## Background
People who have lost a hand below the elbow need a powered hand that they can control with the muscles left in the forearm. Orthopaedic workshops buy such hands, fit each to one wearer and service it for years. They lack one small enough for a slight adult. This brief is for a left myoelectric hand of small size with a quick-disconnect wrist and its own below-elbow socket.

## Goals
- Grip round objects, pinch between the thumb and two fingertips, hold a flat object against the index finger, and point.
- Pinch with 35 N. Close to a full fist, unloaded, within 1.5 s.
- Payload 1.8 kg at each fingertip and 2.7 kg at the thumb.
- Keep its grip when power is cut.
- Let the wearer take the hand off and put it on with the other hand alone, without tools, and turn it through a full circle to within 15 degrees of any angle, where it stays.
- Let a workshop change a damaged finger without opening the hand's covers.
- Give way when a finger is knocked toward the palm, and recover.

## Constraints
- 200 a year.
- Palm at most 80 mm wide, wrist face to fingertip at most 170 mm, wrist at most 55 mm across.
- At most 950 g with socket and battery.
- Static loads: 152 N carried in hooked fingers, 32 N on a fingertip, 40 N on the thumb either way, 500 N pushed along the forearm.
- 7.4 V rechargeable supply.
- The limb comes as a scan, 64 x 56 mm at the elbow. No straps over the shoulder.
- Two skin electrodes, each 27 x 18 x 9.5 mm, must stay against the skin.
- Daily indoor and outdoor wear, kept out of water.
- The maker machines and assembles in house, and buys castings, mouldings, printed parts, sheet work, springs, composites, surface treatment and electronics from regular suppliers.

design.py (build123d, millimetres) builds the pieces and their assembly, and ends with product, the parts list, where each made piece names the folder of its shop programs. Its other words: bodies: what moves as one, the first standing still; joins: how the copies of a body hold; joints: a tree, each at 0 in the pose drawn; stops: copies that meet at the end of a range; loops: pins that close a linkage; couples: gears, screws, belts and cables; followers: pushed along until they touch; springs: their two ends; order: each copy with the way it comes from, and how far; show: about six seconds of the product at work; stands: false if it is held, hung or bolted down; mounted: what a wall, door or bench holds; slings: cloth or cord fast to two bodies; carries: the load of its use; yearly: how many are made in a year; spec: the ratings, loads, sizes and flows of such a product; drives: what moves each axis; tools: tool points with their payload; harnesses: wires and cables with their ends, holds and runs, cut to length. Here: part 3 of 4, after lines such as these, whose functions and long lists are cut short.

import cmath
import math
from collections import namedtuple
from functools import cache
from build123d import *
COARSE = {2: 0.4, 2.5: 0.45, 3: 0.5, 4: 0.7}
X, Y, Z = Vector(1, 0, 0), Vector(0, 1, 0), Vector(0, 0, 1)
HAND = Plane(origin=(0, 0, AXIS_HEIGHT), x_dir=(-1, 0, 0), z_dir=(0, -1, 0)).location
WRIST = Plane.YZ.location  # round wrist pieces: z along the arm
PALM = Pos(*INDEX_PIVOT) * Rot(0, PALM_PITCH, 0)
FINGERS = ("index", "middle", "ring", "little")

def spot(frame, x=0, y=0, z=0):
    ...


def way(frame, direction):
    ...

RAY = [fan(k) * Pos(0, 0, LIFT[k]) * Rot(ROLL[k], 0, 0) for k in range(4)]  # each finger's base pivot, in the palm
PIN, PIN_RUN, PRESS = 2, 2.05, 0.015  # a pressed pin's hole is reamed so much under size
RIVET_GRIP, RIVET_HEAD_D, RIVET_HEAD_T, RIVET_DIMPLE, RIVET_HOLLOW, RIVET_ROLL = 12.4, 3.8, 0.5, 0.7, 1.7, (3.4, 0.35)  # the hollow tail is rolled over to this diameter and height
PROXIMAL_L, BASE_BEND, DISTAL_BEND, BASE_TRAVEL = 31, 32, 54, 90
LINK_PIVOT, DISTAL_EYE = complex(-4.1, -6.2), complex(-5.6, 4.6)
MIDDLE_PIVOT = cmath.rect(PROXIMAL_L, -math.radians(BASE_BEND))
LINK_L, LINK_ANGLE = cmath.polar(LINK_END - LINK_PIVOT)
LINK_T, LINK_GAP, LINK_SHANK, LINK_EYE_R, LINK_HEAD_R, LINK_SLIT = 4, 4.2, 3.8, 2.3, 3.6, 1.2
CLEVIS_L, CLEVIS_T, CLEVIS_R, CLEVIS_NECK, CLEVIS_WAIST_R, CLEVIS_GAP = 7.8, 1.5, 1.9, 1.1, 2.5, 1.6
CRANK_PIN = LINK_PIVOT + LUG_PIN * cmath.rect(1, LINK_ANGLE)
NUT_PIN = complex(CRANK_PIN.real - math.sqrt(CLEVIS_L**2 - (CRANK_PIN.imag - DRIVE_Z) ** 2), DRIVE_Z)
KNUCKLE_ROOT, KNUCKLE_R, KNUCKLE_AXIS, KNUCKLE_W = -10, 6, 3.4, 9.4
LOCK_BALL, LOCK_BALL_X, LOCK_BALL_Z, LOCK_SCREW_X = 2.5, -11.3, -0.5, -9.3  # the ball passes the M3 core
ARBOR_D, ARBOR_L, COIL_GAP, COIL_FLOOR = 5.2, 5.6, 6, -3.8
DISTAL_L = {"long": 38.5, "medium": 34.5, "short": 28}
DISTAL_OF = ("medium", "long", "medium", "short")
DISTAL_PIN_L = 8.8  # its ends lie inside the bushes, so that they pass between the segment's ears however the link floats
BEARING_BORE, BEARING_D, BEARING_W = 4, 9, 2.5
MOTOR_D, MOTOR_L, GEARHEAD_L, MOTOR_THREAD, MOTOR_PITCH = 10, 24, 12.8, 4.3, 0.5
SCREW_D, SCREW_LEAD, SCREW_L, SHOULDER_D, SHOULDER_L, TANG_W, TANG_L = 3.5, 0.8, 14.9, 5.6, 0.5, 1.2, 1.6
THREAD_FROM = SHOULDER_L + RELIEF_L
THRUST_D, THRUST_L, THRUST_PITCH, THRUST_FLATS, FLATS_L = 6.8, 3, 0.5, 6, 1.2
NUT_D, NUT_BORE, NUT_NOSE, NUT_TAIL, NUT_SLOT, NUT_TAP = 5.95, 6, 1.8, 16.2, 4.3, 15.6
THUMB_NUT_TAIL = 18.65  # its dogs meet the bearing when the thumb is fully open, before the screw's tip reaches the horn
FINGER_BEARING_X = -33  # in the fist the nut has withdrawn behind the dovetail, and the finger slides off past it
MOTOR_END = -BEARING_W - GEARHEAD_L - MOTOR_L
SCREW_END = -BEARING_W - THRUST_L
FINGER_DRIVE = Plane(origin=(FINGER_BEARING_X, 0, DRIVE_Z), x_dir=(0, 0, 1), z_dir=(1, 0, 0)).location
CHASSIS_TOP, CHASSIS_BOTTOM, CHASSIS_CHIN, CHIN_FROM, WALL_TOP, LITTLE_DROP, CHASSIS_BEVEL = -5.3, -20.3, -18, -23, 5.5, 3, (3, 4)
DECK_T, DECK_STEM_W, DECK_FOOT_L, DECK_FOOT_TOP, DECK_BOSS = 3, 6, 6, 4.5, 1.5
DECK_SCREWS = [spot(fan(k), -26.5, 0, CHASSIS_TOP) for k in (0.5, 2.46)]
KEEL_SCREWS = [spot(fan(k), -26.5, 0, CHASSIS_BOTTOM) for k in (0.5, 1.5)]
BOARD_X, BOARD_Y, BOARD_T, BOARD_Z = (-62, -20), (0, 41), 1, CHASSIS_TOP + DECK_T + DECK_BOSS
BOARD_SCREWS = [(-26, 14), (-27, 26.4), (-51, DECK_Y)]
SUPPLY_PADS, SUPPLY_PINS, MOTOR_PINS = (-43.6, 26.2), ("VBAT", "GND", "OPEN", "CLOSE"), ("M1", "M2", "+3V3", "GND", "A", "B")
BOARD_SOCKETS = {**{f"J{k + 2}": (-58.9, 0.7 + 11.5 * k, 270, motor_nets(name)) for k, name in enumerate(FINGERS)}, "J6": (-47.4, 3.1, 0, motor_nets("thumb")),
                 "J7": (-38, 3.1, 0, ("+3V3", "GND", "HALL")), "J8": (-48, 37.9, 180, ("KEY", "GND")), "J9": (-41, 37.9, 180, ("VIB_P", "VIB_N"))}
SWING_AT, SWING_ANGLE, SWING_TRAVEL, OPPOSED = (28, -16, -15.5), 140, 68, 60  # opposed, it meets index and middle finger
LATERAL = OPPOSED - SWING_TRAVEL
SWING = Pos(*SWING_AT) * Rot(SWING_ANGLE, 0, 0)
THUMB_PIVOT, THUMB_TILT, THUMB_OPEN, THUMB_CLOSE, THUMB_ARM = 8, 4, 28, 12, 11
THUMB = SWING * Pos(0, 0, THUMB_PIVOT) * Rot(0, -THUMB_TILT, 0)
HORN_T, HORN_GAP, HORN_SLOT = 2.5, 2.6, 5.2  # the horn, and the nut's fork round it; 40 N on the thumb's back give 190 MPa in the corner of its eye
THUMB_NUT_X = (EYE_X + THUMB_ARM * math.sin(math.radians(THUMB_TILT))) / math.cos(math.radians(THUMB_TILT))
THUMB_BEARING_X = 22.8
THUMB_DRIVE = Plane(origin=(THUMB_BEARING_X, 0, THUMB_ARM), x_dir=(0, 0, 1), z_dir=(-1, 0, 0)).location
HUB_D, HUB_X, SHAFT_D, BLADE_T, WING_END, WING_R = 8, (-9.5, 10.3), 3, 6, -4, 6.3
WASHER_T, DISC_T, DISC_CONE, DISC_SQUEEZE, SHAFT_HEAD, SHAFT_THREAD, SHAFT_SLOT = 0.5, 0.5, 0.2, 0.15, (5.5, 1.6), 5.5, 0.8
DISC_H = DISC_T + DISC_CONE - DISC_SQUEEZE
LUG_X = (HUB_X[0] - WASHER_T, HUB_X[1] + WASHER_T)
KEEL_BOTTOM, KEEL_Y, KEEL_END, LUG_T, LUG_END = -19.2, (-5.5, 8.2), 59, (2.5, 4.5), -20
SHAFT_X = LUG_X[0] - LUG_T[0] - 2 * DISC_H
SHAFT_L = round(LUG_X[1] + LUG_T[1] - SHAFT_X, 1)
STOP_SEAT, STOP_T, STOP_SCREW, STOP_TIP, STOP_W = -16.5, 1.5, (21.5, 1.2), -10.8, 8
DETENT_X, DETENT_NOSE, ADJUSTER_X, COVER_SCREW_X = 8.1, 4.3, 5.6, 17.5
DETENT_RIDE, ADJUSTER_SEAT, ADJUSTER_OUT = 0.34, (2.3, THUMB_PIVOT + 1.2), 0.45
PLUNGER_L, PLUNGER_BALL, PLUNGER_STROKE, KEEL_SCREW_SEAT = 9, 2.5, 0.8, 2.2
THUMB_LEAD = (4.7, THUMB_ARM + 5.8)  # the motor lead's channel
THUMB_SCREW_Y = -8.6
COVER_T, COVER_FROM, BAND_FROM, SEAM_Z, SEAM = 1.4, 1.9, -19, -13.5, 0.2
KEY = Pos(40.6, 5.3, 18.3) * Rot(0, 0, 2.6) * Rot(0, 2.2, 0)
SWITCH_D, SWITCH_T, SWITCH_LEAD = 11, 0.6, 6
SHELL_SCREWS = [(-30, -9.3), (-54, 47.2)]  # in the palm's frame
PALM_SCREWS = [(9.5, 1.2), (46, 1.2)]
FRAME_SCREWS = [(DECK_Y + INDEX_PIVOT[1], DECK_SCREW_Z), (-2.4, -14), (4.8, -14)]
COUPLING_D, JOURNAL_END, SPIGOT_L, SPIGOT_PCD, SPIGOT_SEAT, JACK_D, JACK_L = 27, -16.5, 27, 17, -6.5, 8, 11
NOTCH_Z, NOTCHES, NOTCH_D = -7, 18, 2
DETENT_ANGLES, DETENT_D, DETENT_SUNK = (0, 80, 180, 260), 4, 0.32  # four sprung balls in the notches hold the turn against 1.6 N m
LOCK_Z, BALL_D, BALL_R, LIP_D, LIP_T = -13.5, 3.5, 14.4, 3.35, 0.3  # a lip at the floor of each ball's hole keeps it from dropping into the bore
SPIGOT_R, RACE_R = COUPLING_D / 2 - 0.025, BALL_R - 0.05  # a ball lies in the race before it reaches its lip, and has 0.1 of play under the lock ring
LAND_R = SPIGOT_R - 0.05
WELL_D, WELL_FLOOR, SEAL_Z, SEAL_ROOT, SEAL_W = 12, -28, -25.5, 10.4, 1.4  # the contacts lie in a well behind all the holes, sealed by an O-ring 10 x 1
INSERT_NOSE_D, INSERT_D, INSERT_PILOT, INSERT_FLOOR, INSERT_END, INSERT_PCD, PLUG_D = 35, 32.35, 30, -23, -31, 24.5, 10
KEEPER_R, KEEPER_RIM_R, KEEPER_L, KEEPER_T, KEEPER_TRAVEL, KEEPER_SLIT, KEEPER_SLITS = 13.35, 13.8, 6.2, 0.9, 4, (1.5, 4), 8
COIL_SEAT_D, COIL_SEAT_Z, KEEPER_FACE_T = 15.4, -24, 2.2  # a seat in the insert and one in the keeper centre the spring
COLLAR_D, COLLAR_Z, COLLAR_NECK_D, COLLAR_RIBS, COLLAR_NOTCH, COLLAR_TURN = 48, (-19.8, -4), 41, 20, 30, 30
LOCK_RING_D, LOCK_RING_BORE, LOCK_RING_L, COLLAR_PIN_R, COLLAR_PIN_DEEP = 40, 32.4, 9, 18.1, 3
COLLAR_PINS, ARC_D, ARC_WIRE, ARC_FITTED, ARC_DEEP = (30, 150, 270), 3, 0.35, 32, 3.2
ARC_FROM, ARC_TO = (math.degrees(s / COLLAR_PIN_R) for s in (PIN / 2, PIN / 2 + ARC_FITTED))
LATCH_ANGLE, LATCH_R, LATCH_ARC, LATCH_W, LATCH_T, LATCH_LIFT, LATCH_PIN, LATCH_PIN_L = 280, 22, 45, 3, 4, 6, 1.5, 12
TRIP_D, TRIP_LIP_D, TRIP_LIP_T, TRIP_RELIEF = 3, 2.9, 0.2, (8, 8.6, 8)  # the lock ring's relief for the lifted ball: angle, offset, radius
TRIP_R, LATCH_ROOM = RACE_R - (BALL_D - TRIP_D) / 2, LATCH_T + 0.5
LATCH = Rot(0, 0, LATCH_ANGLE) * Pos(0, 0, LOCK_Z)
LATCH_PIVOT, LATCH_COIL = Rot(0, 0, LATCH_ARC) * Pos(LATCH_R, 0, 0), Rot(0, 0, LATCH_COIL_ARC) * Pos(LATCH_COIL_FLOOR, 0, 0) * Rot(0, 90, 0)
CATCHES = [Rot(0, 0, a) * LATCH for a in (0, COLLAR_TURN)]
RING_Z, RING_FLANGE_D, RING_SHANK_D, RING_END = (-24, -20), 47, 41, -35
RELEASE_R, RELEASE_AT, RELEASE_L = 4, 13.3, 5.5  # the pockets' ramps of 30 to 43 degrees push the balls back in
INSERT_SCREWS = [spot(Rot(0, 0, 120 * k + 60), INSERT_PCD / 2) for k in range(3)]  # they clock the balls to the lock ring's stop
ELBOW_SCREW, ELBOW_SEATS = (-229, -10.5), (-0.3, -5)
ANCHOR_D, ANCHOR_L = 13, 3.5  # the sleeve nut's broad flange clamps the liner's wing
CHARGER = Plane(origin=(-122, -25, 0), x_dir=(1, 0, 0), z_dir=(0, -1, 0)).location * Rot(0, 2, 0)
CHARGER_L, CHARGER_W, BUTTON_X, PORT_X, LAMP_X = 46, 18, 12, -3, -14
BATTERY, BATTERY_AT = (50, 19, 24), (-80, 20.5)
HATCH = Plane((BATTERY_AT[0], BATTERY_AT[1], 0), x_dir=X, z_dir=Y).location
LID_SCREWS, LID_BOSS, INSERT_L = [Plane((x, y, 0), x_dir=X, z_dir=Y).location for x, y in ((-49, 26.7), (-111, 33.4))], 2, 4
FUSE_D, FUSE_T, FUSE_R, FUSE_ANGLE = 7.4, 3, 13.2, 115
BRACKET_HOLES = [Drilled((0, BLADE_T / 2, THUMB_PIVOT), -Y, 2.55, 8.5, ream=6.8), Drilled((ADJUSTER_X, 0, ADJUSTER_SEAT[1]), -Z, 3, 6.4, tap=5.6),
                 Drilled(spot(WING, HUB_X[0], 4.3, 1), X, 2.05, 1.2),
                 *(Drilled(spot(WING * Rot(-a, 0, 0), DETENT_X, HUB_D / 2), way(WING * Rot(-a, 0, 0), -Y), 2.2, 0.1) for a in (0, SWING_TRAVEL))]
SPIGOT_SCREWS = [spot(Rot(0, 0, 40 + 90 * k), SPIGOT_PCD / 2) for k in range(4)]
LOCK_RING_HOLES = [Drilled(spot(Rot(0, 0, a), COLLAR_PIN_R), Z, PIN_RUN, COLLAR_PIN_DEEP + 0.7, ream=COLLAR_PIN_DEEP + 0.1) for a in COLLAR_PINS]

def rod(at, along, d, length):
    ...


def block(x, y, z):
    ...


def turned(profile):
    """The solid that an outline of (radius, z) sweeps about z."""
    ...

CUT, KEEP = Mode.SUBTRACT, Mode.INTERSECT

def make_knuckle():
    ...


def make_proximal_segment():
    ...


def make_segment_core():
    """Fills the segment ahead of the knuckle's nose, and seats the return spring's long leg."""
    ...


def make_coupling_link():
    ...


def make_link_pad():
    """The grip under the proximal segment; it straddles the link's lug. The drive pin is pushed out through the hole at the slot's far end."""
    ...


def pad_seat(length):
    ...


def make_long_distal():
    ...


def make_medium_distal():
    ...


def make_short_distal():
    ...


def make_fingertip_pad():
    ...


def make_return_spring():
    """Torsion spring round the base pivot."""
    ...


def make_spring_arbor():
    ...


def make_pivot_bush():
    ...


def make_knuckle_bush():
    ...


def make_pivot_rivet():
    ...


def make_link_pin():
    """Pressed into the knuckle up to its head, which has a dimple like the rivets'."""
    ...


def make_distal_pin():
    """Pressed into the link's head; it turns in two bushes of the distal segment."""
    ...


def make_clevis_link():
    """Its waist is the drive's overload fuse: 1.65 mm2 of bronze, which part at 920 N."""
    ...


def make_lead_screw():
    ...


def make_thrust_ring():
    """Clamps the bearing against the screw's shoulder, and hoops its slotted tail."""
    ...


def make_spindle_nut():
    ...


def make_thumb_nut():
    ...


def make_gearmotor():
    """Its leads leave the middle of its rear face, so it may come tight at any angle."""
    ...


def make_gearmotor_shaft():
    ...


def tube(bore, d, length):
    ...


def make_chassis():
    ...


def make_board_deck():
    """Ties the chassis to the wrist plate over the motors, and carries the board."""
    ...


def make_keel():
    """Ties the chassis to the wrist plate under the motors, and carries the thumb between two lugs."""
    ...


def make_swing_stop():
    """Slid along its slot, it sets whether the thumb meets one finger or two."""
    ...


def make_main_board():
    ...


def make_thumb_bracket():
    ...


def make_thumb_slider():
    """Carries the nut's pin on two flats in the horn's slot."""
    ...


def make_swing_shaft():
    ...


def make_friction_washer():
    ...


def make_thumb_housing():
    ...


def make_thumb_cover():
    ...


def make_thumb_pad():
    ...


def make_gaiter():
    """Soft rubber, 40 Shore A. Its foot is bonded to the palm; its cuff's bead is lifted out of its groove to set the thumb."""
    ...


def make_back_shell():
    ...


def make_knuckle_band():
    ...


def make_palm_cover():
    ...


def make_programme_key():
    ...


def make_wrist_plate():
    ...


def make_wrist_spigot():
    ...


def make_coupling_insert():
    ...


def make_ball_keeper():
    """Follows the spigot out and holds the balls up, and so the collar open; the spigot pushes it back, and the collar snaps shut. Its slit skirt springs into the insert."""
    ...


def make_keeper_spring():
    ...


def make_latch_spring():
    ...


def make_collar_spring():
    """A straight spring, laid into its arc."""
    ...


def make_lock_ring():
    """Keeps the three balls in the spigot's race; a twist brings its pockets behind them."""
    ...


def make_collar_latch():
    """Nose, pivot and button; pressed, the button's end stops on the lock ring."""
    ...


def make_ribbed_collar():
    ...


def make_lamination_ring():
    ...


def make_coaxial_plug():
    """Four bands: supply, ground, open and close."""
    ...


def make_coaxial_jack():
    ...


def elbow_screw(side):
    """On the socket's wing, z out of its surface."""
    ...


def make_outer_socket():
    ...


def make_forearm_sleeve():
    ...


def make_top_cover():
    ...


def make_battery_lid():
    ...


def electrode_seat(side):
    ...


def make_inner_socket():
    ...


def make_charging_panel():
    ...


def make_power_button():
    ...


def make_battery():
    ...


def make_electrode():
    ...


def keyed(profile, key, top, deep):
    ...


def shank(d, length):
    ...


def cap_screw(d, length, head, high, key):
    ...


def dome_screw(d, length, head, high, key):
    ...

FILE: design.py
def sunk_screw(d, length, key):
    return keyed([*shank(d, length), (d / 2, -0.62 * d), (1.12 * d, 0), (0, 0)], key, 0, 0.45 * d)


def set_screw(d, length, point):
    return keyed([(0, -length), (d / 2 - point, -length), (d / 2, point - length), (d / 2, 0), (0, 0)], d / 2, 0, 2)


def dowel(d, length):
    r, c = d / 2, d / 10
    return turned([(0, 0), (r - c, 0), (r, c), (r, length - c), (r - c, length), (0, length)])


def ball(d):
    with BuildPart() as part:
        Sphere(d / 2)
    return part.part


def make_ball_plunger():
    with BuildPart() as part:
        add(turned([(0, -PLUNGER_L), (1.7, -PLUNGER_L), (2, 0.3 - PLUNGER_L), (2, -0.3), (1.7, 0), (1.24, 0), (1.24, -0.15), (1.3, -0.15), (1.3, -5.5), (0, -5.5)]))
        add(block((-3, 3), (-0.3, 0.3), (-PLUNGER_L, 0.7 - PLUNGER_L)), mode=CUT)
    return part.part


def make_detent_plunger():
    r = DETENT_D / 2
    return turned([(0, -PLUNGER_L), (r, -PLUNGER_L), (r, -0.3), (r - 0.3, 0), (1.24, 0), (1.24, -0.15), (1.3, -0.15), (1.3, -5.5), (0, -5.5)])


def make_plunger_ball():
    with BuildPart() as part:
        with Locations((0, 0, PLUNGER_STROKE - PLUNGER_BALL / 2)):
            Sphere(PLUNGER_BALL / 2)
    return part.part


def make_contact_adjuster():
    with BuildPart() as part:
        with BuildSketch():
            RegularPolygon(2.75, 6, major_radius=False, rotation=30)
        extrude(amount=2)
        add(turned([(0, 0), (2.75, 0), (3.2, 0.35), (3.2, 1.65), (2.75, 2), (0, 2)]), mode=KEEP)
        add(turned([*shank(3, 5), (1.5, 0), (0, 0)]))
    return part.part


def make_disc_spring():
    return turned([(1.6, 0), (4, DISC_CONE), (4, DISC_CONE + DISC_T), (1.6, DISC_T)])


def make_sleeve_nut():
    return turned([(1.5, ANCHOR_L), (2, ANCHOR_L), (2, 0), (ANCHOR_D / 2, 0), (ANCHOR_D / 2, -0.4), (ANCHOR_D / 2 - 0.6, -0.9), (1.5, -0.9)])


def make_hall_switch():
    with BuildPart() as part:
        Box(3.2, 4, 1.5, align=(Align.CENTER, Align.CENTER, Align.MIN))
    return part.part


def make_electrode_fuse():
    with BuildPart() as part:
        Cylinder(FUSE_D / 2, FUSE_T, align=(Align.CENTER, Align.CENTER, Align.MIN))
        fillet(part.edges().filter_by(GeomType.CIRCLE), 0.8)
    return part.part


# ---- Places in the product
ARM, CHASSIS, BRACKET, THUMB_AT = HAND * WRIST, HAND * PALM, HAND * SWING, HAND * THUMB
KNUCKLES = [CHASSIS * ray for ray in RAY]
SEGMENTS = [k * Rot(0, BASE_BEND, 0) for k in KNUCKLES]
LINKS = [k * Pos(LINK_PIVOT.real, 0, LINK_PIVOT.imag) * Rot(0, -math.degrees(LINK_ANGLE), 0) for k in KNUCKLES]
DISTALS = [k * Pos(MIDDLE_PIVOT.real, 0, MIDDLE_PIVOT.imag) * Rot(0, DISTAL_BEND, 0) for k in KNUCKLES]
CRANK_PINS = [k * Pos(CRANK_PIN.real, 0, CRANK_PIN.imag) for k in KNUCKLES]
DRIVES = [*(k * FINGER_DRIVE for k in KNUCKLES), THUMB_AT * THUMB_DRIVE]
NUTS = [d * Pos(0, 0, z) for d, z in zip(DRIVES, [NUT_PIN.real - FINGER_BEARING_X] * 4 + [THUMB_BEARING_X - THUMB_NUT_X])]
ACROSS, ALONG, OVER = Rot(90, 0, 0), Rot(0, 90, 0), Rot(180, 0, 0)
LOCK_BALLS = [ARM * Rot(0, 0, 120 * k) * Pos(BALL_R, 0, LOCK_Z) for k in range(3)]
LATCH_AT, TRIP_BALL = ARM * LATCH, ARM * CATCHES[1] * Pos(TRIP_R, 0, 0)
PLUNGERS = [HAND * Pos(*SWING_AT) * Pos(DETENT_X, DETENT_NOSE, 0) * ACROSS, *(ARM * Rot(0, 0, a) * Pos(SPIGOT_R - DETENT_SUNK, 0, NOTCH_Z) * ALONG for a in DETENT_ANGLES)]
DETENTS = {"thumb detent": DETENT_RIDE, **{f"wrist detent {n}": 0 for n in (1, 2, 3, 4)}}  # how far each ball stands pushed in
ARC_SPRINGS = [ARM * Rot(0, 0, a + ARC_FROM) * Pos(0, 0, RING_Z[1] - ARC_DEEP + ARC_D / 2 + 0.02) for a in COLLAR_PINS[1:]]
SHAFT = BRACKET * Pos(SHAFT_X, 0, 0) * ALONG
FUSES = [ARM * Pos(spot(Rot(0, 0, side * FUSE_ANGLE), FUSE_R, 0, RING_END)) * OVER for side in (1, -1)]
HALL = CHASSIS * Pos(-65.3, 0.8, CHASSIS_BOTTOM)
VIBRATOR = CHASSIS * Pos(-26.5, 44.8, CHASSIS_TOP)


def across(length):
    """Lays a pin along y, with its middle at the origin."""
    return ACROSS * Pos(0, 0, -length / 2)


if __name__ == "__main__":
    knuckle, segment, core, link, link_pad = make_knuckle(), make_proximal_segment(), make_segment_core(), make_coupling_link(), make_link_pad()
    medium_distal, tip_pad, spring, clevis = make_medium_distal(), make_fingertip_pad(), make_return_spring(), make_clevis_link()
    lead_screw, thrust_ring, nut, motor, motor_shaft = make_lead_screw(), make_thrust_ring(), make_spindle_nut(), make_gearmotor(), make_gearmotor_shaft()
    bearing_inner, bearing_outer = tube(BEARING_BORE, 5.7, BEARING_W), tube(5.8, BEARING_D, BEARING_W)
    pivot_bush, knuckle_bush, pivot_rivet, washer = make_pivot_bush(), make_knuckle_bush(), make_pivot_rivet(), make_friction_washer()
    detent_plunger, collar_spring, fuse = make_detent_plunger(), make_collar_spring(), make_electrode_fuse()
    pin, link_pin, distal_pin, arbor = {length: dowel(PIN, length) for length in (4, 5, 6)}, make_link_pin(), make_distal_pin(), make_spring_arbor()
    finger_ball, finger_screw, lock_ball, plunger, plunger_ball = ball(LOCK_BALL), set_screw(3, 8, 1.2), ball(BALL_D), make_ball_plunger(), make_plunger_ball()
    deck_screw, plate_screw, keel_screw, spigot_screw = sunk_screw(3, 8, 2), sunk_screw(3, 10, 2), cap_screw(3, 8, 5.5, 3, 2.5), cap_screw(2.5, 10, 4.5, 2.5, 2)
    small_screw, shell_screw, socket_screw = dome_screw(2, 4, 4, 1.6, 1.5), dome_screw(2.2, 6.5, 4.2, 1.8, 1.5), dome_screw(3, 5, 5.7, 1.65, 2)
    electrode, sleeve_nut, disc_spring = make_electrode(), make_sleeve_nut(), make_disc_spring()
    lid_screw, lid_insert = sunk_screw(2, 6, 1.3), turned([(1, 0), (1.5, 0), (1.5, -INSERT_L), (1, -INSERT_L)])
    assembly = Compound(children=[
        HAND * make_outer_socket(),  # Outer socket-1
        HAND * make_inner_socket(),  # Inner socket-1
        HAND * make_forearm_sleeve(),  # Forearm sleeve-1
        HAND * make_top_cover(),  # Top cover-1
        HAND * make_battery_lid(),  # Battery lid-1
        *[HAND * place * lid_screw for place in LID_SCREWS],  # Lid screw
        *[HAND * place * Pos(0, 0, -LID_BOSS) * lid_insert for place in LID_SCREWS],  # Lid insert
        HAND * HATCH * make_battery(),  # Battery-1
        HAND * CHARGER * make_charging_panel(),  # Charging panel-1
        HAND * CHARGER * Pos(BUTTON_X, 0, 0) * make_power_button(),  # Power button-1
        *[HAND * electrode_seat(side) * electrode for side in (1, -1)],  # Electrode
        *[HAND * elbow_screw(side) * Pos(0, 0, ELBOW_SEATS[0]) * socket_screw for side in (1, -1)],  # Elbow screw
        *[HAND * elbow_screw(side) * Pos(0, 0, ELBOW_SEATS[1]) * sleeve_nut for side in (1, -1)],  # Sleeve nut
        ARM * make_lamination_ring(),  # Lamination ring-1
        ARM * make_coupling_insert(),  # Coupling insert-1
        ARM * make_coaxial_plug(),  # Coaxial plug-1
        *[ARM * Pos(p + Z * RING_END) * OVER * keel_screw for p in INSERT_SCREWS],  # Insert screw
        *[place * fuse for place in FUSES],  # Electrode fuse
        ARM * Pos(0, 0, JOURNAL_END) * make_ball_keeper(),  # Ball keeper-1
        ARM * Pos(0, 0, COIL_SEAT_Z) * make_keeper_spring(),  # Keeper spring-1
        *[ARM * Pos(h.at + Z * (COLLAR_Z[0] + COLLAR_PIN_DEEP)) * OVER * pin[6] for h in LOCK_RING_HOLES],  # Collar stop pin
        ARM * make_ribbed_collar(),  # Ribbed collar-1
        ARM * Pos(0, 0, COLLAR_Z[0]) * make_lock_ring(),  # Lock ring-1
        *[place * collar_spring for place in ARC_SPRINGS],  # Collar spring
        *[place * lock_ball for place in LOCK_BALLS],  # Lock ball
        LATCH_AT * make_collar_latch(),  # Collar latch-1
        LATCH_AT * LATCH_PIVOT * Pos(0, 0, -LATCH_PIN_L / 2) * dowel(LATCH_PIN, LATCH_PIN_L),  # Latch pin-1
        LATCH_AT * LATCH_COIL * make_latch_spring(),  # Latch spring-1
        TRIP_BALL * ball(TRIP_D),  # Trip ball-1
        ARM * make_wrist_spigot(),  # Wrist spigot-1
        ARM * Pos(0, 0, SEAL_Z) * Solid.make_torus((WELL_D + SEAL_ROOT) / 4, 0.5),  # Spigot O-ring-1
        ARM * make_coaxial_jack(),  # Coaxial jack-1
        *[ARM * Pos(p + Z * SPIGOT_SEAT) * OVER * spigot_screw for p in SPIGOT_SCREWS],  # Spigot screw
        ARM * make_wrist_plate(),  # Wrist plate-1
        *[ARM * Pos(y, z, 0) * OVER * plate_screw for y, z in FRAME_SCREWS],  # Plate screw
        CHASSIS * make_chassis(),  # Chassis-1
        HAND * make_keel(),  # Keel-1

        *[CHASSIS * Pos(p - Z * KEEL_SCREW_SEAT) * OVER * keel_screw for p in KEEL_SCREWS],  # Keel screw
        CHASSIS * make_board_deck(),  # Board deck-1
        *[CHASSIS * Pos(p + Z * DECK_T) * deck_screw for p in DECK_SCREWS],  # Deck screw
        CHASSIS * Pos(0, 0, BOARD_Z) * make_main_board(),  # Main board-1
        *[CHASSIS * Pos(x, y, BOARD_Z + BOARD_T) * small_screw for x, y in BOARD_SCREWS],  # Small screw
        *[HAND * Pos(x, y, KEEL_BOTTOM - 1) * OVER * small_screw for x, y in PALM_SCREWS],  # Small screw
        VIBRATOR * rod((0, 0, 0), Z, 7, 2),  # Vibrator-1
        HAND * make_back_shell(),  # Back shell-1
        HAND * make_knuckle_band(),  # Knuckle band-1
        HAND * make_palm_cover(),  # Palm cover-1
        *[CHASSIS * Pos(x, y, SEAM_Z - 1.6) * OVER * shell_screw for x, y in SHELL_SCREWS],  # Shell screw
        HAND * KEY * make_programme_key(),  # Programme key-1
        HAND * KEY * rod((0, 0, 0), -Z, SWITCH_D, SWITCH_T),  # Membrane switch-1
        *[place * knuckle for place in KNUCKLES],  # Knuckle
        *[place * Pos(LOCK_BALL_X, 0, LOCK_BALL_Z) * finger_ball for place in KNUCKLES],  # Finger ball
        *[place * Pos(LOCK_SCREW_X, 0, LOCK_BALL_Z - 8.06) * OVER * finger_screw for place in KNUCKLES],  # Finger set screw
        *[place * segment for place in SEGMENTS],  # Proximal segment
        *[place * core for place in SEGMENTS],  # Segment core
        *[place * spring for place in KNUCKLES],  # Return spring
        *[place * across(ARBOR_L) * arbor for place in KNUCKLES],  # Spring arbor
        *[place * link for place in LINKS],  # Coupling link
        *[place * link_pad for place in LINKS],  # Link pad
        *[DISTALS[k] * medium_distal for k in (0, 2)],  # Medium distal
        DISTALS[1] * make_long_distal(),  # Long distal-1
        DISTALS[3] * make_short_distal(),  # Short distal-1
        *[place * pad_seat(DISTAL_L[size]) * tip_pad for place, size in zip(DISTALS, DISTAL_OF)],  # Fingertip pad
        *[place * Rot(a, 0, 0) * Pos(0, 0, COIL_GAP / 2) * knuckle_bush for place in KNUCKLES for a in (-90, 90)],  # Knuckle bush
        *[place * Pos(p.real, 0, p.imag) * Rot(a, 0, 0) * Pos(0, 0, LINK_GAP / 2 + 0.1) * pivot_bush for place in DISTALS for p in (0j, DISTAL_EYE) for a in (-90, 90)],  # Pivot bush
        *[place * OVER * across(RIVET_GRIP) * pivot_rivet for place in SEGMENTS + DISTALS],  # Pivot rivet
        *[place * OVER * across(KNUCKLE_W) * link_pin for place in LINKS],  # Link pin
        *[place * Pos(LINK_L, 0, 0) * across(DISTAL_PIN_L) * distal_pin for place in LINKS],  # Distal pin
        *[place * across(4) * pin[4] for place in CRANK_PINS],  # Drive pin
        *[place * Rot(0, -math.degrees(cmath.phase(NUT_PIN - CRANK_PIN)), 0) * ACROSS * Pos(0, 0, -CLEVIS_T / 2) * clevis for place in CRANK_PINS],  # Clevis link
        *[place * across(5) * pin[5] for place in NUTS],  # Nut pin
        *[place * nut for place in NUTS[:4]],  # Spindle nut
        NUTS[4] * make_thumb_nut(),  # Thumb nut-1
        *[place * lead_screw for place in DRIVES],  # Lead screw
        *[place * thrust_ring for place in DRIVES],  # Thrust ring
        *[place * Pos(0, 0, -BEARING_W) * bearing_inner for place in DRIVES],  # Bearing inner ring
        *[place * Pos(0, 0, -BEARING_W) * bearing_outer for place in DRIVES],  # Bearing outer ring
        *[place * motor for place in DRIVES],  # Gearmotor
        *[place * motor_shaft for place in DRIVES],  # Gearmotor shaft
        BRACKET * make_thumb_bracket(),  # Thumb bracket-1
        BRACKET * Pos(spot(BRACKET.inverse() * NUTS[4])) * across(HORN_T) * make_thumb_slider(),  # Thumb slider-1
        SHAFT * OVER * make_swing_shaft(),  # Swing shaft-1
        *[BRACKET * Pos(x, 0, 0) * ALONG * washer for x in (LUG_X[0], HUB_X[1])],  # Friction washer
        *[place * Pos(0, 0, -DISC_SQUEEZE / 2) * disc_spring for place in (SHAFT, SHAFT * Pos(0, 0, 2 * DISC_H) * OVER)],  # Disc spring
        BRACKET * Pos(ADJUSTER_X, 0, ADJUSTER_SEAT[1] + ADJUSTER_OUT) * make_contact_adjuster(),  # Contact adjuster-1
        BRACKET * Pos(BRACKET_HOLES[2].at + X * 0.2) * ALONG * rod((0, 0, 0), Z, 2, 1),  # Magnet-1
        HALL * make_hall_switch(),  # Hall switch-1
        HAND * Pos(*STOP_SCREW, STOP_SEAT - STOP_T) * make_swing_stop(),  # Swing stop-1
        HAND * Pos(*STOP_SCREW, STOP_SEAT - STOP_T) * OVER * cap_screw(4, 8, 7, 2.8, 3),  # Stop screw-1
        PLUNGERS[0] * plunger,  # Ball plunger-1
        PLUNGERS[0] * Pos(0, 0, -DETENT_RIDE) * plunger_ball,  # Plunger ball-1
        *[place * detent_plunger for place in PLUNGERS[1:]],  # Detent plunger
        *[place * plunger_ball for place in PLUNGERS[1:]],  # Detent ball
        THUMB_AT * make_thumb_housing(),  # Thumb housing-1
        THUMB_AT * across(12) * dowel(2.5, 12),  # Thumb pin-1
        THUMB_AT * make_thumb_cover(),  # Thumb cover-1
        THUMB_AT * make_thumb_pad(),  # Thumb pad-1
        THUMB_AT * Pos(COVER_SCREW_X, THUMB_SCREW_Y, THUMB_ARM) * ACROSS * sunk_screw(2, 5, 1.3),  # Thumb screw-1
        BRACKET * make_gaiter(),  # Gaiter-1
    ])


# ---- The product's description
def at(frame, x=0, y=0, z=0):
    return list(spot(frame, x, y, z))


def to(frame, direction):
    return list(way(frame, direction))


def copies(name, *numbers):
    return [f"{name}-{n}" for n in numbers]


def thread(male, d, pitch, z0, z1, frame=Location()):
    return {"male": male, "d": d, "pitch": pitch, "from": at(frame, z=z0), "to": at(frame, z=z1)}


def made(name, material, finish, **more):
    return name, {"folder": name.lower().replace(" ", "_"), "material": material, "finish": finish, **more}


def bought(name, what, material=None, finish=None, grams=None, **more):
    return name, {"bought": what, **{k: v for k, v in dict(material=material, finish=finish, grams=grams).items() if v}, **more}


def hardened_pin(name, d, length):
    return bought(name, f"hardened dowel pin {d} m6 x {length}, stainless steel C1, ISO 8734", "hardened stainless steel, 50 HRC", "ground steel", round(0.006 * d * d * length, 2))


def put(names, frame=None, direction=None, travel=20, **more):
    return {"put": [names] if isinstance(names, str) else names, **({"from": to(frame, direction), "travel": travel} if frame else {}), **more}


def group(name, steps, frame, direction, travel, **more):
    return [{"group": name, "steps": steps}, put("@" + name, frame, direction, travel, **more)]


def joint(name, kind, on, moves, frame, direction, **more):
    return {"name": name, "type": kind, "on": on, "moves": moves, "at": at(frame), "axis": to(frame, direction), **more}


ALLOY, STAINLESS, BLACK, GLOSS, RUBBER = "aluminium 7075-T6", "stainless steel 303", "#1b1c1b plastic", "#0b0b0c paint", "black rubber"
MARTENSITIC, SPRING_STEEL, BRONZE = "stainless steel 420", "stainless spring steel 301", "phosphor bronze"
GEARMOTOR = "coreless DC gear motor 10 x 24, 7.4 V, 1 A and 4.6 mNm at stall, 15000 rpm, with encoder, axial leads and planetary gearbox 25:1"
BEARING = "four-point ball bearing 4 x 9 x 2.5, full complement of 12 balls 1.588 at 35 degrees, 300 N axial when running, 960 N at rest (ISO 76)"
PLUNGER, SMOOTH_PLUNGER = "ball plunger M4 x 9, slot, steel, heavy spring, 12 to 18 N", "ball plunger 4 x 9, smooth body, stainless steel, heavy spring, 12 to 18 N"
CHARGING_PANEL = "charging socket with power switch and lamp, 8.4 V 6 A"
GEARHEAD_THREAD = (MOTOR_D, MOTOR_PITCH, -BEARING_W - MOTOR_THREAD, -BEARING_W - 0.8)
THRUST_THREAD = (BEARING_BORE, THRUST_PITCH, SCREW_END, -BEARING_W)

pieces = dict([
    made("Outer socket", "PA12", "#aeb0b0 paint"),
    made("Inner socket", "silicone", "#d9722f plastic"),
    made("Forearm sleeve", "PA12", GLOSS), made("Top cover", "PA12", GLOSS), made("Battery lid", "PA12", GLOSS),
    made("Lamination ring", "aluminium 6061-T6", "aluminium"),
    made("Coupling insert", MARTENSITIC, "stainless steel", threads=[thread(False, PLUG_D, 1, INSERT_END, WELL_FLOOR)]),
    made("Ball keeper", "acetal (POM)", "white plastic", flexible=True), made("Keeper spring", "stainless steel 304", "stainless steel"), made("Latch spring", SPRING_STEEL, "stainless steel"),
    made("Lock ring", MARTENSITIC, "stainless steel"), made("Ribbed collar", "PA12", BLACK), made("Collar latch", MARTENSITIC, "stainless steel"),
    made("Wrist spigot", MARTENSITIC, "stainless steel", threads=[thread(False, JACK_D, 0.5, -SPIGOT_L, JACK_L + 1 - SPIGOT_L)]),
    made("Wrist plate", ALLOY, "black anodised"),
    made("Chassis", ALLOY, "black anodised", threads=[thread(False, *GEARHEAD_THREAD, ray * FINGER_DRIVE) for ray in RAY]),
    made("Keel", ALLOY, "aluminium"), made("Board deck", ALLOY, "aluminium"), made("Main board", "FR4", "green plastic"),
    made("Back shell", "PA12", BLACK), made("Knuckle band", "PA12", GLOSS), made("Palm cover", "PA12", BLACK), made("Programme key", "rubber NBR", "#0b0b0c plastic"),
    made("Knuckle", "aluminium 6061-T6", "polished aluminium"), made("Proximal segment", "aluminium A356", "aluminium"), made("Segment core", "PA12", GLOSS),
    made("Coupling link", MARTENSITIC, "stainless steel"),  # bar as sold quenched and tempered, yield 600 MPa
    made("Link pad", "PA12", BLACK), made("Long distal", "PA12", GLOSS), made("Medium distal", "PA12", GLOSS), made("Short distal", "PA12", GLOSS),
    made("Fingertip pad", "rubber NBR", RUBBER), made("Return spring", SPRING_STEEL, "stainless steel", flexible=True),
    made("Clevis link", BRONZE, "bronze"), made("Link pin", MARTENSITIC, "stainless steel"), made("Distal pin", MARTENSITIC, "stainless steel"),
    made("Pivot bush", BRONZE, "bronze"), made("Knuckle bush", BRONZE, "bronze"),
    made("Pivot rivet", "stainless steel 304", "stainless steel", set=True), made("Spring arbor", "PA12", BLACK),
    *(made(name, BRONZE, "bronze", threads=[thread(False, SCREW_D, SCREW_LEAD, -tail, NUT_TAP - tail)]) for name, tail in (("Spindle nut", NUT_TAIL), ("Thumb nut", THUMB_NUT_TAIL))),
    made("Lead screw", STAINLESS, "stainless steel", threads=[thread(True, SCREW_D, SCREW_LEAD, THREAD_FROM, SCREW_L), thread(True, *THRUST_THREAD)]),
    made("Thrust ring", STAINLESS, "stainless steel", threads=[thread(False, *THRUST_THREAD)]),
    made("Thumb bracket", ALLOY, "aluminium"), made("Swing stop", SPRING_STEEL, "stainless steel"), made("Thumb slider", BRONZE, "bronze"), made("Friction washer", BRONZE, "bronze"),
    made("Swing shaft", MARTENSITIC, "stainless steel", threads=[thread(True, SHAFT_D, COARSE[SHAFT_D], -SHAFT_L, SHAFT_THREAD - SHAFT_L)]),
    made("Thumb housing", ALLOY, "aluminium", threads=[thread(False, *GEARHEAD_THREAD, THUMB_DRIVE)]),
    made("Thumb cover", "PA12", GLOSS), made("Thumb pad", "rubber NBR", RUBBER), made("Gaiter", "rubber NBR", RUBBER),
    bought("Gearmotor", GEARMOTOR, "steel", "nickel steel", 17.5, threads=[thread(True, *GEARHEAD_THREAD)]), bought("Gearmotor shaft", GEARMOTOR, "steel", "steel", 0.4),
    bought("Bearing inner ring", BEARING, "bearing steel 100Cr6", "steel", 0.2), bought("Bearing outer ring", BEARING, "bearing steel 100Cr6", "steel", 0.5),
    hardened_pin("Drive pin", PIN, 4),
    hardened_pin("Nut pin", PIN, 5),
    hardened_pin("Thumb pin", 2.5, 12), hardened_pin("Collar stop pin", PIN, 6), hardened_pin("Latch pin", LATCH_PIN, LATCH_PIN_L),
    bought("Disc spring", "disc spring 8 x 3.2 x 0.5, 357 N at three quarters of its travel", "spring steel 51CrV4", "blackened steel", 0.17, flexible=True),
    bought("Collar spring", "compression spring 0.35 x 3, free length 48, 44 turns, 0.16 N/mm, stainless steel", SPRING_STEEL, "stainless steel", 0.29, flexible=True),
    bought("Finger ball", "BALL 2.5"), bought("Lock ball", "BALL 3.5"), bought("Trip ball", "BALL 3"), bought("Magnet", "MAGNET 2x1"),
    bought("Finger set screw", "set screw M3 x 8, cone point, ISO 4027", "steel", "blackened steel", 0.3, threads=[thread(True, 3, 0.5, 0, -6.8)]),
    bought("Stop screw", "low-head socket screw M4 x 8, DIN 6912", "stainless steel", "stainless steel", 1.3, threads=[thread(True, 4, 0.7, 0, -8)]),
    bought("Contact adjuster", "ISO4017 M3x5"),
    bought("Thumb screw", "ISO10642 M2x5"), bought("Deck screw", "ISO10642 M3x8"), bought("Plate screw", "ISO10642 M3x10"),
    bought("Keel screw", "ISO4762 M3x8"), bought("Insert screw", "ISO4762 M3x8"), bought("Spigot screw", "ISO4762 M2.5x10"), bought("Small screw", "ISO7045 M2x4"), bought("Shell screw", "TAPPING 2.2x6.5"),
    bought("Elbow screw", "ISO7380 M3x5"), bought("Lid screw", "ISO10642 M2x6"), bought("Lid insert", "INSERT M2x4"),
    bought("Sleeve nut", "flat-head sleeve nut M3, flange 13", "stainless steel", "stainless steel", 1, threads=[thread(False, 3, 0.5, ANCHOR_L, -0.9)]),
    bought("Ball plunger", PLUNGER, "mild steel", "blackened steel", 0.67, threads=[thread(True, 4, 0.7, -PLUNGER_L, 0)]),
    bought("Plunger ball", PLUNGER, "hardened steel", "hardened steel", 0.064),
    bought("Detent plunger", SMOOTH_PLUNGER, "stainless steel", "stainless steel", 0.67), bought("Detent ball", SMOOTH_PLUNGER, "hardened stainless steel", "hardened steel", 0.064),
    bought("Spigot O-ring", "ORING 10x1"),
    bought("Electrode fuse", "resettable PTC fuse, radial leads, 60 V, holds 0.1 A and trips at 0.2 A", "epoxy", "yellow plastic", 0.25),
    bought("Coaxial plug", "coaxial wrist plug, 4 bands, 6 A", "brass", "brass", 7, threads=[thread(True, PLUG_D, 1, INSERT_END, WELL_FLOOR)]),
    bought("Coaxial jack", "coaxial wrist jack, 4 slip contacts, 6 A", "PBT-GF30", "black plastic", 1.5, threads=[thread(True, JACK_D, 0.5, -SPIGOT_L, JACK_L - SPIGOT_L)]),
    bought("Battery", "lithium polymer battery 7.4 V 1150 mAh, 6 A, with protection board and thermistor", "plastic", "#9aa7b8 plastic", 52),
    bought("Charging panel", CHARGING_PANEL, "ABS", BLACK, 9), bought("Power button", CHARGING_PANEL, "ABS", "#2a2a2a plastic", 0.4),
    bought("Electrode", "myoelectric skin electrode with amplifier, 27 x 18 x 9.5, 7.4 V", "ABS", "#c9b9a0 plastic", 4.5),
    bought("Membrane switch", "membrane switch 11 mm with leads", "PET", "grey plastic", 0.2),
    bought("Vibrator", "coin vibrator 7 x 2, 3 V 60 mA, with leads", "steel", "nickel steel", 0.5),
    bought("Hall switch", "Hall switch 3.3 V, on at 3 mT and off at 1.5 mT, flat case, with leads", "plastic", "black plastic", 0.1),
])

# At stall 4.6 mNm x 25 x 0.8 turns the 3.5 x 0.8 screw against 300 N. The nut's lever is 4.4 mm open, 5.6 relaxed, 7.1 in the tripod and 9 in the power grip:
# 15.5, 19, 24 and 32 N at the longest fingertip. The static limit of 32 N there pulls with 630 N at most; the clevis link parts at 920 N, before the bearing dents.
# The screw's lead angle is 4.9 degrees, so it locks itself and needs no brake. Running free, a nut makes 8 mm a second: tripod in 0.55 s, power grip in 0.95 s, fist in 1.35 s.
# Lead screws, nut guides, the thumb's slider and all pins of fingers and thumb are assembled with lithium grease; the swing brake's washers stay dry
FINGER_SPEED, THUMB_SPEED = 67, 41
DISTAL_COPY = ["Medium distal-1", "Long distal-1", "Medium distal-2", "Short distal-1"]
NUT_COPY = [*copies("Spindle nut", 1, 2, 3, 4), "Thumb nut-1"]
bodies = {"socket": ["Outer socket-1"], "collar": ["Ribbed collar-1", "Lock ring-1", *copies("Collar stop pin", 1, 2, 3), "Latch pin-1", "Latch spring-1"],
          "keeper": ["Ball keeper-1"], "latch": ["Collar latch-1"], "trip ball": ["Trip ball-1"],
          "palm": ["Chassis-1", "Keel-1", "Board deck-1", "Main board-1", "Wrist plate-1", "Wrist spigot-1", "Spigot O-ring-1", "Coaxial jack-1", "Back shell-1", "Knuckle band-1",
                   "Palm cover-1", "Programme key-1", "Membrane switch-1", "Vibrator-1", "Hall switch-1", "Swing shaft-1", "Swing stop-1", "Stop screw-1", "Gaiter-1",
                   *copies("Spigot screw", 1, 2, 3, 4), *copies("Plate screw", 1, 2, 3), *copies("Small screw", 1, 2, 3, 4, 5),
                   *(c for name in ("Keel screw", "Deck screw", "Shell screw") for c in copies(name, 1, 2)), "Ball plunger-1", *copies("Detent plunger", 1, 2, 3, 4),
                   *copies("Disc spring", 1, 2), *copies("Friction washer", 1, 2)],
          "thumb bracket": ["Thumb bracket-1", "Contact adjuster-1", "Magnet-1"], "thumb slider": ["Thumb slider-1"],
          "thumb": ["Thumb housing-1", "Thumb pin-1", "Thumb cover-1", "Thumb pad-1", "Thumb screw-1"],
          **{name: [f"Detent ball-{n}" if n else "Plunger ball-1"] for n, name in enumerate(DETENTS)}, **{f"lock ball {n}": [f"Lock ball-{n}"] for n in (1, 2, 3)}}
HAND_OFF = 80
BALL_LIFT = RELEASE_AT + RELEASE_R - BALL_D / 2 - BALL_R
KEPT_LIFT, TRIP_LIFT, COLLAR_COCKED = LAND_R + BALL_D / 2 - BALL_R, LAND_R + TRIP_D / 2 - TRIP_R, 25  # with the hand off, the balls lie on the keeper
LATCH_CAUGHT = 2.5  # the nose on the floor of the open notch
OPENED = {"latch": LATCH_LIFT, "collar": COLLAR_TURN}
UNLOCKED = {**OPENED, "trip ball": TRIP_LIFT, **{f"lock ball {n}": BALL_LIFT for n in (1, 2, 3)}}
joints = [
    joint("collar", "hinge", "socket", "collar", ARM * Pos(0, 0, LOCK_Z), Z, range=[0, COLLAR_TURN], after={"latch": LATCH_LIFT}, holds_by=["Collar latch-1", "Coupling insert-1"]),
    joint("latch", "hinge", "collar", "latch", LATCH_AT * LATCH_PIVOT, Z, range=[0, LATCH_LIFT]),
    joint("trip ball", "slide", "socket", "trip ball", TRIP_BALL, X, range=[0, TRIP_LIFT], after=OPENED),
    *(joint(f"lock ball {n}", "slide", "socket", f"lock ball {n}", place, X, range=[0, BALL_LIFT], after=OPENED) for n, place in enumerate(LOCK_BALLS, 1)),
    # The three lock balls hold the wrist's slide, and four sprung balls in the notches its turn; a twist lifts these as the hand is pulled off.
    joint("wrist", "turn-slide", "socket", "palm", ARM * Pos(0, 0, -10), Z, range={"turn": [-180, 180], "slide": [0, HAND_OFF]}, comes_out=True,
          after=UNLOCKED, holds_by=["Spigot O-ring-1", "Coupling insert-1"]),
    joint("keeper", "slide", "socket", "keeper", ARM * Pos(0, 0, JOURNAL_END), Z, range=[0, KEEPER_TRAVEL], after=UNLOCKED),
    joint("thumb swing", "hinge", "palm", "thumb bracket", BRACKET, X, range=[LATERAL, OPPOSED], holds_by=["Friction washer-1", "Thumb bracket-1"]),
    {**joint("thumb slider", "slide", "thumb bracket", "thumb slider", BRACKET, Z), "at": at(NUTS[4])},
    joint("thumb", "hinge", "thumb bracket", "thumb", THUMB_AT, Y, range=[-THUMB_OPEN, THUMB_CLOSE]),
    *(joint(name, "slide", "palm", name, place, -Z, range=[-ride, PLUNGER_STROKE - ride]) for (name, ride), place in zip(DETENTS.items(), PLUNGERS)),
]
joins = [["Forearm sleeve-1", "Outer socket-1", "glue"], ["Top cover-1", "Outer socket-1", "glue"],
         *([c, "Outer socket-1", "press"] for c in copies("Lid insert", 1, 2)),  # knurled, and melted in
         ["Battery-1", "Battery lid-1", "glue"],  # foam tape, which peels off
         ["Charging panel-1", "Outer socket-1", "glue"], ["Lamination ring-1", "Outer socket-1", "glue"],
         *([c, "Lock ring-1", "glue"] for c in copies("Collar stop pin", 1, 2, 3)), *([c, "Lamination ring-1", "glue"] for c in copies("Electrode fuse", 1, 2)),
         *([c, "Wrist spigot-1", "glue"] for c in copies("Detent plunger", 1, 2, 3, 4)),
         *([c, "Inner socket-1", "press"] for c in copies("Electrode", 1, 2)),
         ["Lock ring-1", "Ribbed collar-1", "glue"], ["Latch pin-1", "Ribbed collar-1", "glue"],
         ["Knuckle band-1", "Back shell-1", "glue"], ["Programme key-1", "Back shell-1", "glue"], ["Membrane switch-1", "Back shell-1", "glue"], ["Vibrator-1", "Chassis-1", "glue"],
         ["Hall switch-1", "Keel-1", "glue"], ["Magnet-1", "Thumb bracket-1", "glue"], ["Thumb pin-1", "Thumb housing-1", "press"],
         ["Thumb pad-1", "Thumb cover-1", "glue"], ["Gaiter-1", "Palm cover-1", "glue"]]
loops = [{"between": ["thumb slider", "thumb nut"], "at": at(NUTS[4]), "axis": to(BRACKET, Y)}]
couples, drives, finger_steps = [], [], []

for n, (name, drive, nut_at, nut_copy) in enumerate(zip((*FINGERS, "thumb"), DRIVES, NUTS, NUT_COPY), 1):
    carrier = "thumb" if name == "thumb" else "palm"
    bodies[carrier] += [f"Gearmotor-{n}", f"Bearing outer ring-{n}"]
    bodies[f"{name} screw"] = [f"{piece}-{n}" for piece in ("Lead screw", "Thrust ring", "Bearing inner ring", "Gearmotor shaft")]
    bodies[f"{name} nut"] = [nut_copy, f"Nut pin-{n}"]
    joints += [joint(f"{name} nut", "slide", carrier, f"{name} nut", nut_at, Z), joint(f"{name} screw", "hinge", carrier, f"{name} screw", drive * Pos(0, 0, -BEARING_W / 2), Z)]
    couples.append({"follows": f"{name} screw", "drive": f"{name} nut", "ratio": -360 / SCREW_LEAD, "between": [f"Lead screw-{n}", nut_copy]})
    joins.append([f"Nut pin-{n}", nut_copy, "press"])
    drives.append({"joint": name, "by": [f"Gearmotor-{n}", f"Gearmotor shaft-{n}"], **({"rated": 1.1, "peak": 3.3, "speed": THUMB_SPEED} if name == "thumb" else {"rated": 0.56, "peak": 1.68, "speed": FINGER_SPEED})})


def drive_steps(n):
    d = DRIVES[n - 1]
    return [*group(f"spindle {n}", [put(f"Lead screw-{n}"), put([f"Bearing inner ring-{n}", f"Bearing outer ring-{n}"], d, -Z), put(f"Thrust ring-{n}", d, -Z),
                                    put(NUT_COPY[n - 1], d, Z)], d, -Z, 40),
            put([f"Gearmotor-{n}", f"Gearmotor shaft-{n}"], d, -Z, 45)]


for n, (name, k, s, l, d, tip) in enumerate(zip(FINGERS, KNUCKLES, SEGMENTS, LINKS, DISTALS, DISTAL_COPY), 1):
    base_bushes, tip_bushes = copies("Knuckle bush", 2 * n - 1, 2 * n), copies("Pivot bush", *range(4 * n - 3, 4 * n + 1))
    bodies["palm"] += [*(f"{piece}-{n}" for piece in ("Knuckle", "Finger ball", "Finger set screw", "Link pin", "Return spring", "Spring arbor")), *base_bushes]
    bodies[f"{name} proximal"] = [f"Proximal segment-{n}", f"Segment core-{n}", *copies("Pivot rivet", n, n + 4)]
    bodies[f"{name} distal"] = [tip, f"Fingertip pad-{n}", *tip_bushes]
    bodies[f"{name} link"] = [f"Coupling link-{n}", f"Link pad-{n}", f"Distal pin-{n}"]
    bodies[f"{name} clevis"] = [f"Clevis link-{n}", f"Drive pin-{n}"]
    joints += [joint(name, "hinge", "palm", f"{name} proximal", k, Y, range=[-BASE_BEND, BASE_TRAVEL - BASE_BEND]),
               joint(f"{name} middle joint", "hinge", f"{name} proximal", f"{name} distal", d, Y),
               joint(f"{name} link", "hinge", "palm", f"{name} link", l, Y), joint(f"{name} clevis", "hinge", f"{name} nut", f"{name} clevis", NUTS[n - 1], Y)]
    loops += [{"between": [f"{name} link", f"{name} distal"], "at": at(l, LINK_L), "axis": to(k, Y)},
              {"between": [f"{name} clevis", f"{name} link"], "at": at(CRANK_PINS[n - 1]), "axis": to(k, Y)}]  # the spring keeps this pin at the end of its folding slot
    joins += [*([c, f"Knuckle-{n}", "glue"] for c in base_bushes), *([c, tip, "glue"] for c in tip_bushes), [f"Link pin-{n}", f"Knuckle-{n}", "press"],
              [f"Distal pin-{n}", f"Coupling link-{n}", "press"], [f"Drive pin-{n}", f"Clevis link-{n}", "press"],
              *([c, f"Proximal segment-{n}", "stake"] for c in copies("Pivot rivet", n, n + 4)),
              [f"Segment core-{n}", f"Proximal segment-{n}", "glue"], [f"Link pad-{n}", f"Coupling link-{n}", "glue"], [f"Fingertip pad-{n}", tip, "glue"]]
    finger_steps += [
        *group(f"{name} finger", [
            put(f"Knuckle-{n}"), put(base_bushes[0], k, Y, 8), put(base_bushes[1], k, -Y, 8),
            *group(f"{name} spring", [put(f"Return spring-{n}"), put(f"Spring arbor-{n}", k, Y, 8)], k, X, 20),
            *group(f"{name} segment", [put(f"Proximal segment-{n}"), put(f"Segment core-{n}", s, -Z)], k, X, 20), put(f"Pivot rivet-{n}", k, -Y, 16),
            put(f"Coupling link-{n}", k, -Z, 25), put(f"Link pin-{n}", k, -Y, 15),
            *group(f"{name} tip", [put(tip), put(tip_bushes[::2], k, Y, 8), put(tip_bushes[1::2], k, -Y, 8), put(f"Fingertip pad-{n}", d, -Z)], d, X, 20),
            put(f"Distal pin-{n}", k, Y, 15), put(f"Pivot rivet-{n + 4}", k, -Y, 16)], k, -Z, 40),
        put(f"Finger ball-{n}", path=[to(k, X * (LOCK_SCREW_X - LOCK_BALL_X)), to(k, Z * -30)]), put(f"Finger set screw-{n}", k, -Z, 25),
        put(f"Clevis link-{n}", k, -Z), put(f"Drive pin-{n}", k, Y, 15), put(f"Link pad-{n}", l, -Z, 10),
        *drive_steps(n), put(f"Nut pin-{n}", k, Y, 15)]  # pin pliers press both pins in, from the side where the next finger is still missing

hand_steps = [
    put("Chassis-1"), *finger_steps,
    *group("keel", [put("Keel-1"), put(["Ball plunger-1", "Plunger ball-1"], HAND, -Y, 25), put("Hall switch-1", CHASSIS, Z),
                    *group("bracket", [put("Thumb bracket-1"), put("Magnet-1", BRACKET, -X), put("Contact adjuster-1", BRACKET, Z)], HAND, -Y, 25),
                    put(copies("Friction washer", 1, 2), HAND, -Z),
                    *group("swing shaft", [put("Swing shaft-1"), *(put(c, HAND, X, 35) for c in copies("Disc spring", 1, 2))], HAND, -X, 40),
                    put("Swing stop-1", HAND, -Z, 30), put("Stop screw-1", HAND, -Z, 30)], CHASSIS, -Z, 30),
    put(copies("Keel screw", 1, 2), CHASSIS, -Z), put("Board deck-1", CHASSIS, Z), put(copies("Deck screw", 1, 2), CHASSIS, Z), put("Vibrator-1", CHASSIS, Z),
    put("Wrist plate-1", ARM, -Z), put(copies("Plate screw", 1, 2, 3), ARM, -Z),
    *group("spigot", [put("Wrist spigot-1"), *(put([f"Detent plunger-{n}", f"Detent ball-{n}"], PLUNGERS[n], Z) for n in (1, 2, 3, 4)),
                      put("Coaxial jack-1", ARM, -Z), put("Spigot O-ring-1", ARM, -Z, 10)], ARM, -Z, 20),
    put(copies("Spigot screw", 1, 2, 3, 4), ARM, -Z, 30), put("Main board-1", CHASSIS, Z, 25), put(copies("Small screw", 1, 2, 3), CHASSIS, Z),
    put("Palm cover-1", path=[to(HAND, Z * -5.5), to(BRACKET * Rot(28, 0, 0), Z * 12), to(BRACKET * Rot(10, 0, 0), Z * 30)]), put(copies("Small screw", 4, 5), HAND, -Z),
    put("Thumb slider-1", BRACKET, Y),
    *group("thumb", [put("Thumb housing-1"), *drive_steps(5), put("Thumb cover-1", THUMB_AT, X, 55), put("Thumb screw-1", THUMB_AT, -Y), put("Thumb pad-1", THUMB_AT, -Z)], BRACKET, Z, 30),
    put("Nut pin-5", BRACKET, Y, 25), put("Thumb pin-1", BRACKET, Y, 25),
    *group("back", [put("Back shell-1"), put("Knuckle band-1", CHASSIS, X), put("Membrane switch-1", HAND * KEY, Z), put("Programme key-1", HAND * KEY, Z)], HAND, Z, 40),
    put("Shell screw-1", path=[to(CHASSIS, Z * -10), to(CHASSIS, Y * -30)]),  # driven with the thumb swung across
    put("Shell screw-2", CHASSIS, -Z, 50), put("Gaiter-1", THUMB_AT, X, 100)]

order = [
    put("Outer socket-1"), put(copies("Lid insert", 1, 2), HAND, Y), put("Forearm sleeve-1", HAND, X, 140), put(["Charging panel-1", "Power button-1"], HAND * CHARGER, Z), put("Top cover-1", HAND, -Y, 40),
    # The wrist unit is built up round the hand's spigot, which aligns it in the socket; from then on the hand comes off by the collar.
    *group("hand", [*hand_steps,
                    *group("insert", [put("Coupling insert-1"), put("Keeper spring-1", ARM, Z, 30), put("Ball keeper-1", ARM, Z, 30)], ARM, -Z, 30,
                           aside={f"Detent ball-{n}": to(PLUNGERS[n], Z * -0.6) for n in (1, 2, 3, 4)}),
                    *(put(f"Lock ball-{n}", place, X, 8) for n, place in enumerate(LOCK_BALLS, 1)), put("Trip ball-1", TRIP_BALL, X, 8),
                    *group("collar", [put("Lock ring-1"), put(copies("Collar stop pin", 1, 2, 3), ARM, -Z), put("Ribbed collar-1", ARM, Z)], ARM, -Z, 35),
                    put("Latch spring-1", LATCH_AT * LATCH_COIL, Z, 10), put("Collar latch-1", LATCH_AT, X, 25), put("Latch pin-1", ARM, -Z),
                    *group("ring", [put("Lamination ring-1"), put(copies("Collar spring", 1, 2), ARM, Z)], ARM, -Z, 20), put(copies("Insert screw", 1, 2, 3), ARM, -Z),
                    put(copies("Electrode fuse", 1, 2), ARM, -Z), put("Coaxial plug-1", ARM, -Z, 30)], ARM, Z, 20),
    *group("liner", [put("Inner socket-1"), put("Electrode-1", HAND, Z), put("Electrode-2", HAND, -Z)], HAND, -X, 130),
    *(put(f"{name}-{n}", HAND * elbow_screw(side), out, 12) for n, side in ((1, 1), (2, -1)) for name, out in (("Sleeve nut", -Z), ("Elbow screw", Z))),
    *group("battery", [put("Battery lid-1"), put("Battery-1", HAND, -Y, 25)], HAND, Y, 45), put(copies("Lid screw", 1, 2), HAND, Y)]


def end(on, by, frame, place, out, row, **more):
    return {"on": on, "by": by, "at": at(frame, *place), "out": to(frame, out.normalized()), "row": to(frame, row), **more}


def board_lead(name, after, unit, ref, run, colours, amps, holds=None, **plug):
    """A unit's own leads, crimped into a plug for the main board."""
    return {"name": name, "after": after, "ends": {"unit": unit, "board": {"board": "Main board-1", "ref": ref, "keyed": "each lead reaches its own socket only", **plug}},
            "holds": holds or {}, "runs": [["unit", *run, "board"]],
            "wires": [[net, f"unit.{n}", f"board.{n}", f"AWG32 {colour} PTFE", amps if n < 3 else 0.01] for n, (net, colour) in enumerate(zip(BOARD_SOCKETS[ref][3], colours), 1)]}


def via(frame, *points):
    return [at(frame, *p) for p in points]


def tape(on, frame, place, along):
    return {"by": "tape", "on": on, "at": at(frame, *place), "along": to(frame, along)}


# VBAT: 7.4 V, 6 A, from the battery's protection board through the charging panel's power switch and the coaxial wrist contacts to J1.
#   Its AWG20 wires bear 6.7 A, more than the pack lets through. The power button cuts it, and with it every drive; the lead screws then hold the grip.
# +3V3: 150 mA from the step-down converter U5, which loses 0.07 W, for the controller U1, the radio U6, the sounder, the encoders and the Hall switch.
# Index and middle motor (1 A at stall) and their encoders: U2, J2 and J3. Ring and little: U3, J4 and J5. Thumb: U4, J6. Vibrator: U4, J9.
# Hall switch (thumb lateral or opposed): J7. Programme key: J8.
# VOPEN, VCLOSE: 10 mA for each electrode, from VBAT through its own 0.2 A fuse at the wrist plug. Their signals go through the wrist to J1 and the controller's converter.
MOTOR_COLOURS = ("red", "black", "orange", "brown", "yellow", "white")
CHANNEL = THUMB_AT * Plane((0, 0, THUMB_ARM), x_dir=X, z_dir=(0, THUMB_LEAD[0], THUMB_LEAD[1] - THUMB_ARM)).location
PLUG_REAR, STALL_AMPS = INSERT_END - 6, 5.2
# The electrode cables let the liner come right out before they are unplugged; their slack is drawn in through the hatch and taped beside the battery.
SERVICE_LOOP = [[(-118, -6, 7), (-114, -3, 16), (-109, 12, 18), (-96, 15, 19)], [(-66, 13, 17), (-60, 8, 18), (-68, 3, 19), (-97, 4, 20), (-105, -3, 19), (-97, -10, 16), (-78, -9, 15)]]
harnesses = [
    *(board_lead(f"{name.title()} motor lead", "Small screw-3", end(f"Gearmotor-{n}", "lead", drive, (0, 0, MOTOR_END), -Z, Y, pitch=0.4), f"J{n + 1}", [length], MOTOR_COLOURS, 0.33)
      for n, (name, drive, length) in enumerate(zip(FINGERS, DRIVES, (23, 23, 26, 29)), 1)),
    board_lead("Thumb motor lead", "Thumb pin-1", end("Gearmotor-5", "lead", CHANNEL, (THUMB_BEARING_X - MOTOR_END, 0, 0), X, Y, pitch=0.4), "J6",
               [65, *via(CHANNEL, (64.8, 0, 3), (61, 0, 6.2), (50, 0, 7.3), (40, 0, 7.4), (30, 0, 7.7), (18, 0, 7.7)), "barrel", 65, *via(THUMB_AT, (3, 8, 11), (0, 8, 2)), *via(HAND, (25, -24.5, -8), (27, -24.5, 2), (35, -23, 9))],
               MOTOR_COLOURS, 0.33, {"barrel": {"tie": "Thumb housing-1", "at": at(CHANNEL, 10.5, 0, 7.3), "along": to(CHANNEL, -X)}}, fitted_in_place=True),
    board_lead("Hall switch lead", "Small screw-3", end("Hall switch-1", "lead", HALL, (0, -2, 0.8), -Y, X, pitch=0.8), "J7",
               [27, *via(CHASSIS, (-65, -6.2, -15), (-62, -4, -8)), "motor", 23, *via(CHASSIS, (-43, -3.5, -6), (-39, -6, -1))], ("red", "black", "blue"), 0.01,
               {"motor": tape("Gearmotor-1", CHASSIS, (-52, -2, -7.3), X)}),
    board_lead("Key lead", "Thumb pin-1", end("Membrane switch-1", "lead", HAND * KEY, (SWITCH_D / 2 - 0.8, 0, -SWITCH_T), -Z, Y, pitch=0.8), "J8",
               [56, *via(CHASSIS, (-37.5, 20.5, 5), (-32, 22, 4.2), (-31, 29, 4.2), (-40, 33, 4.3), (-44.5, 39, 4.2), (-44.4, 44, 2), (-46.2, 46, 1.5))], ("white", "black"), 0.01),
    board_lead("Vibrator lead", "Small screw-3", end("Vibrator-1", "lead", VIBRATOR, (-3.5, 0, 1), -X, Y, pitch=0.8), "J9", [17, *via(CHASSIS, (-38, 47.5, -2))], ("red", "blue"), 0.06),
    {"name": "Wrist lead", "after": "Main board-1",
     "ends": {"jack": end("Coaxial jack-1", "lead", ARM, (0, 0, JACK_L - SPIGOT_L), Z, X, pitch=1.4), "board": {"board": "Main board-1", "ref": "J1", "by": "solder", "out": to(CHASSIS, -Z)}},
     "runs": [["jack", 70, at(ARM, z=2), *via(CHASSIS, (-76, 21, -10.5), (-72, 28.5, -6), (-62, 29.4, -5.2), (-51, 27, -5.2)), "board"]],
     "wires": [[net, f"jack.{n}", f"board.{n}", wire, amps] for n, (net, wire, amps) in
               enumerate(zip(SUPPLY_PINS, ("AWG20 red PTFE", "AWG20 black PTFE", "AWG30 white PTFE", "AWG30 yellow PTFE"), (STALL_AMPS, STALL_AMPS, 0.01, 0.01)), 1)]},
    {"name": "Battery lead", "after": "Elbow screw-2",
     "ends": {"battery": end("Battery-1", "lead", HAND * HATCH, (-BATTERY[0] / 2, 0, -12), -X, Y, pitch=2.1), "panel": end("Charging panel-1", "Nano-Fit 3", HAND * CHARGER, (8, 0, -6), -Z, Y)},
     "runs": [["battery", 85, *via(HAND, (-112, 5, 4), (-109, -2, 10), (-98, -4, 9), (-92, -4, 0), (-98, -3, -8), (-110, -1, -6)), "panel"]],
     "wires": [["CELLS", "battery.1", "panel.1", "AWG20 red silicone", STALL_AMPS], ["GND", "battery.2", "panel.2", "AWG20 black silicone", STALL_AMPS], ["NTC", "battery.3", "panel.3", "AWG26 white silicone", 0.01]]},
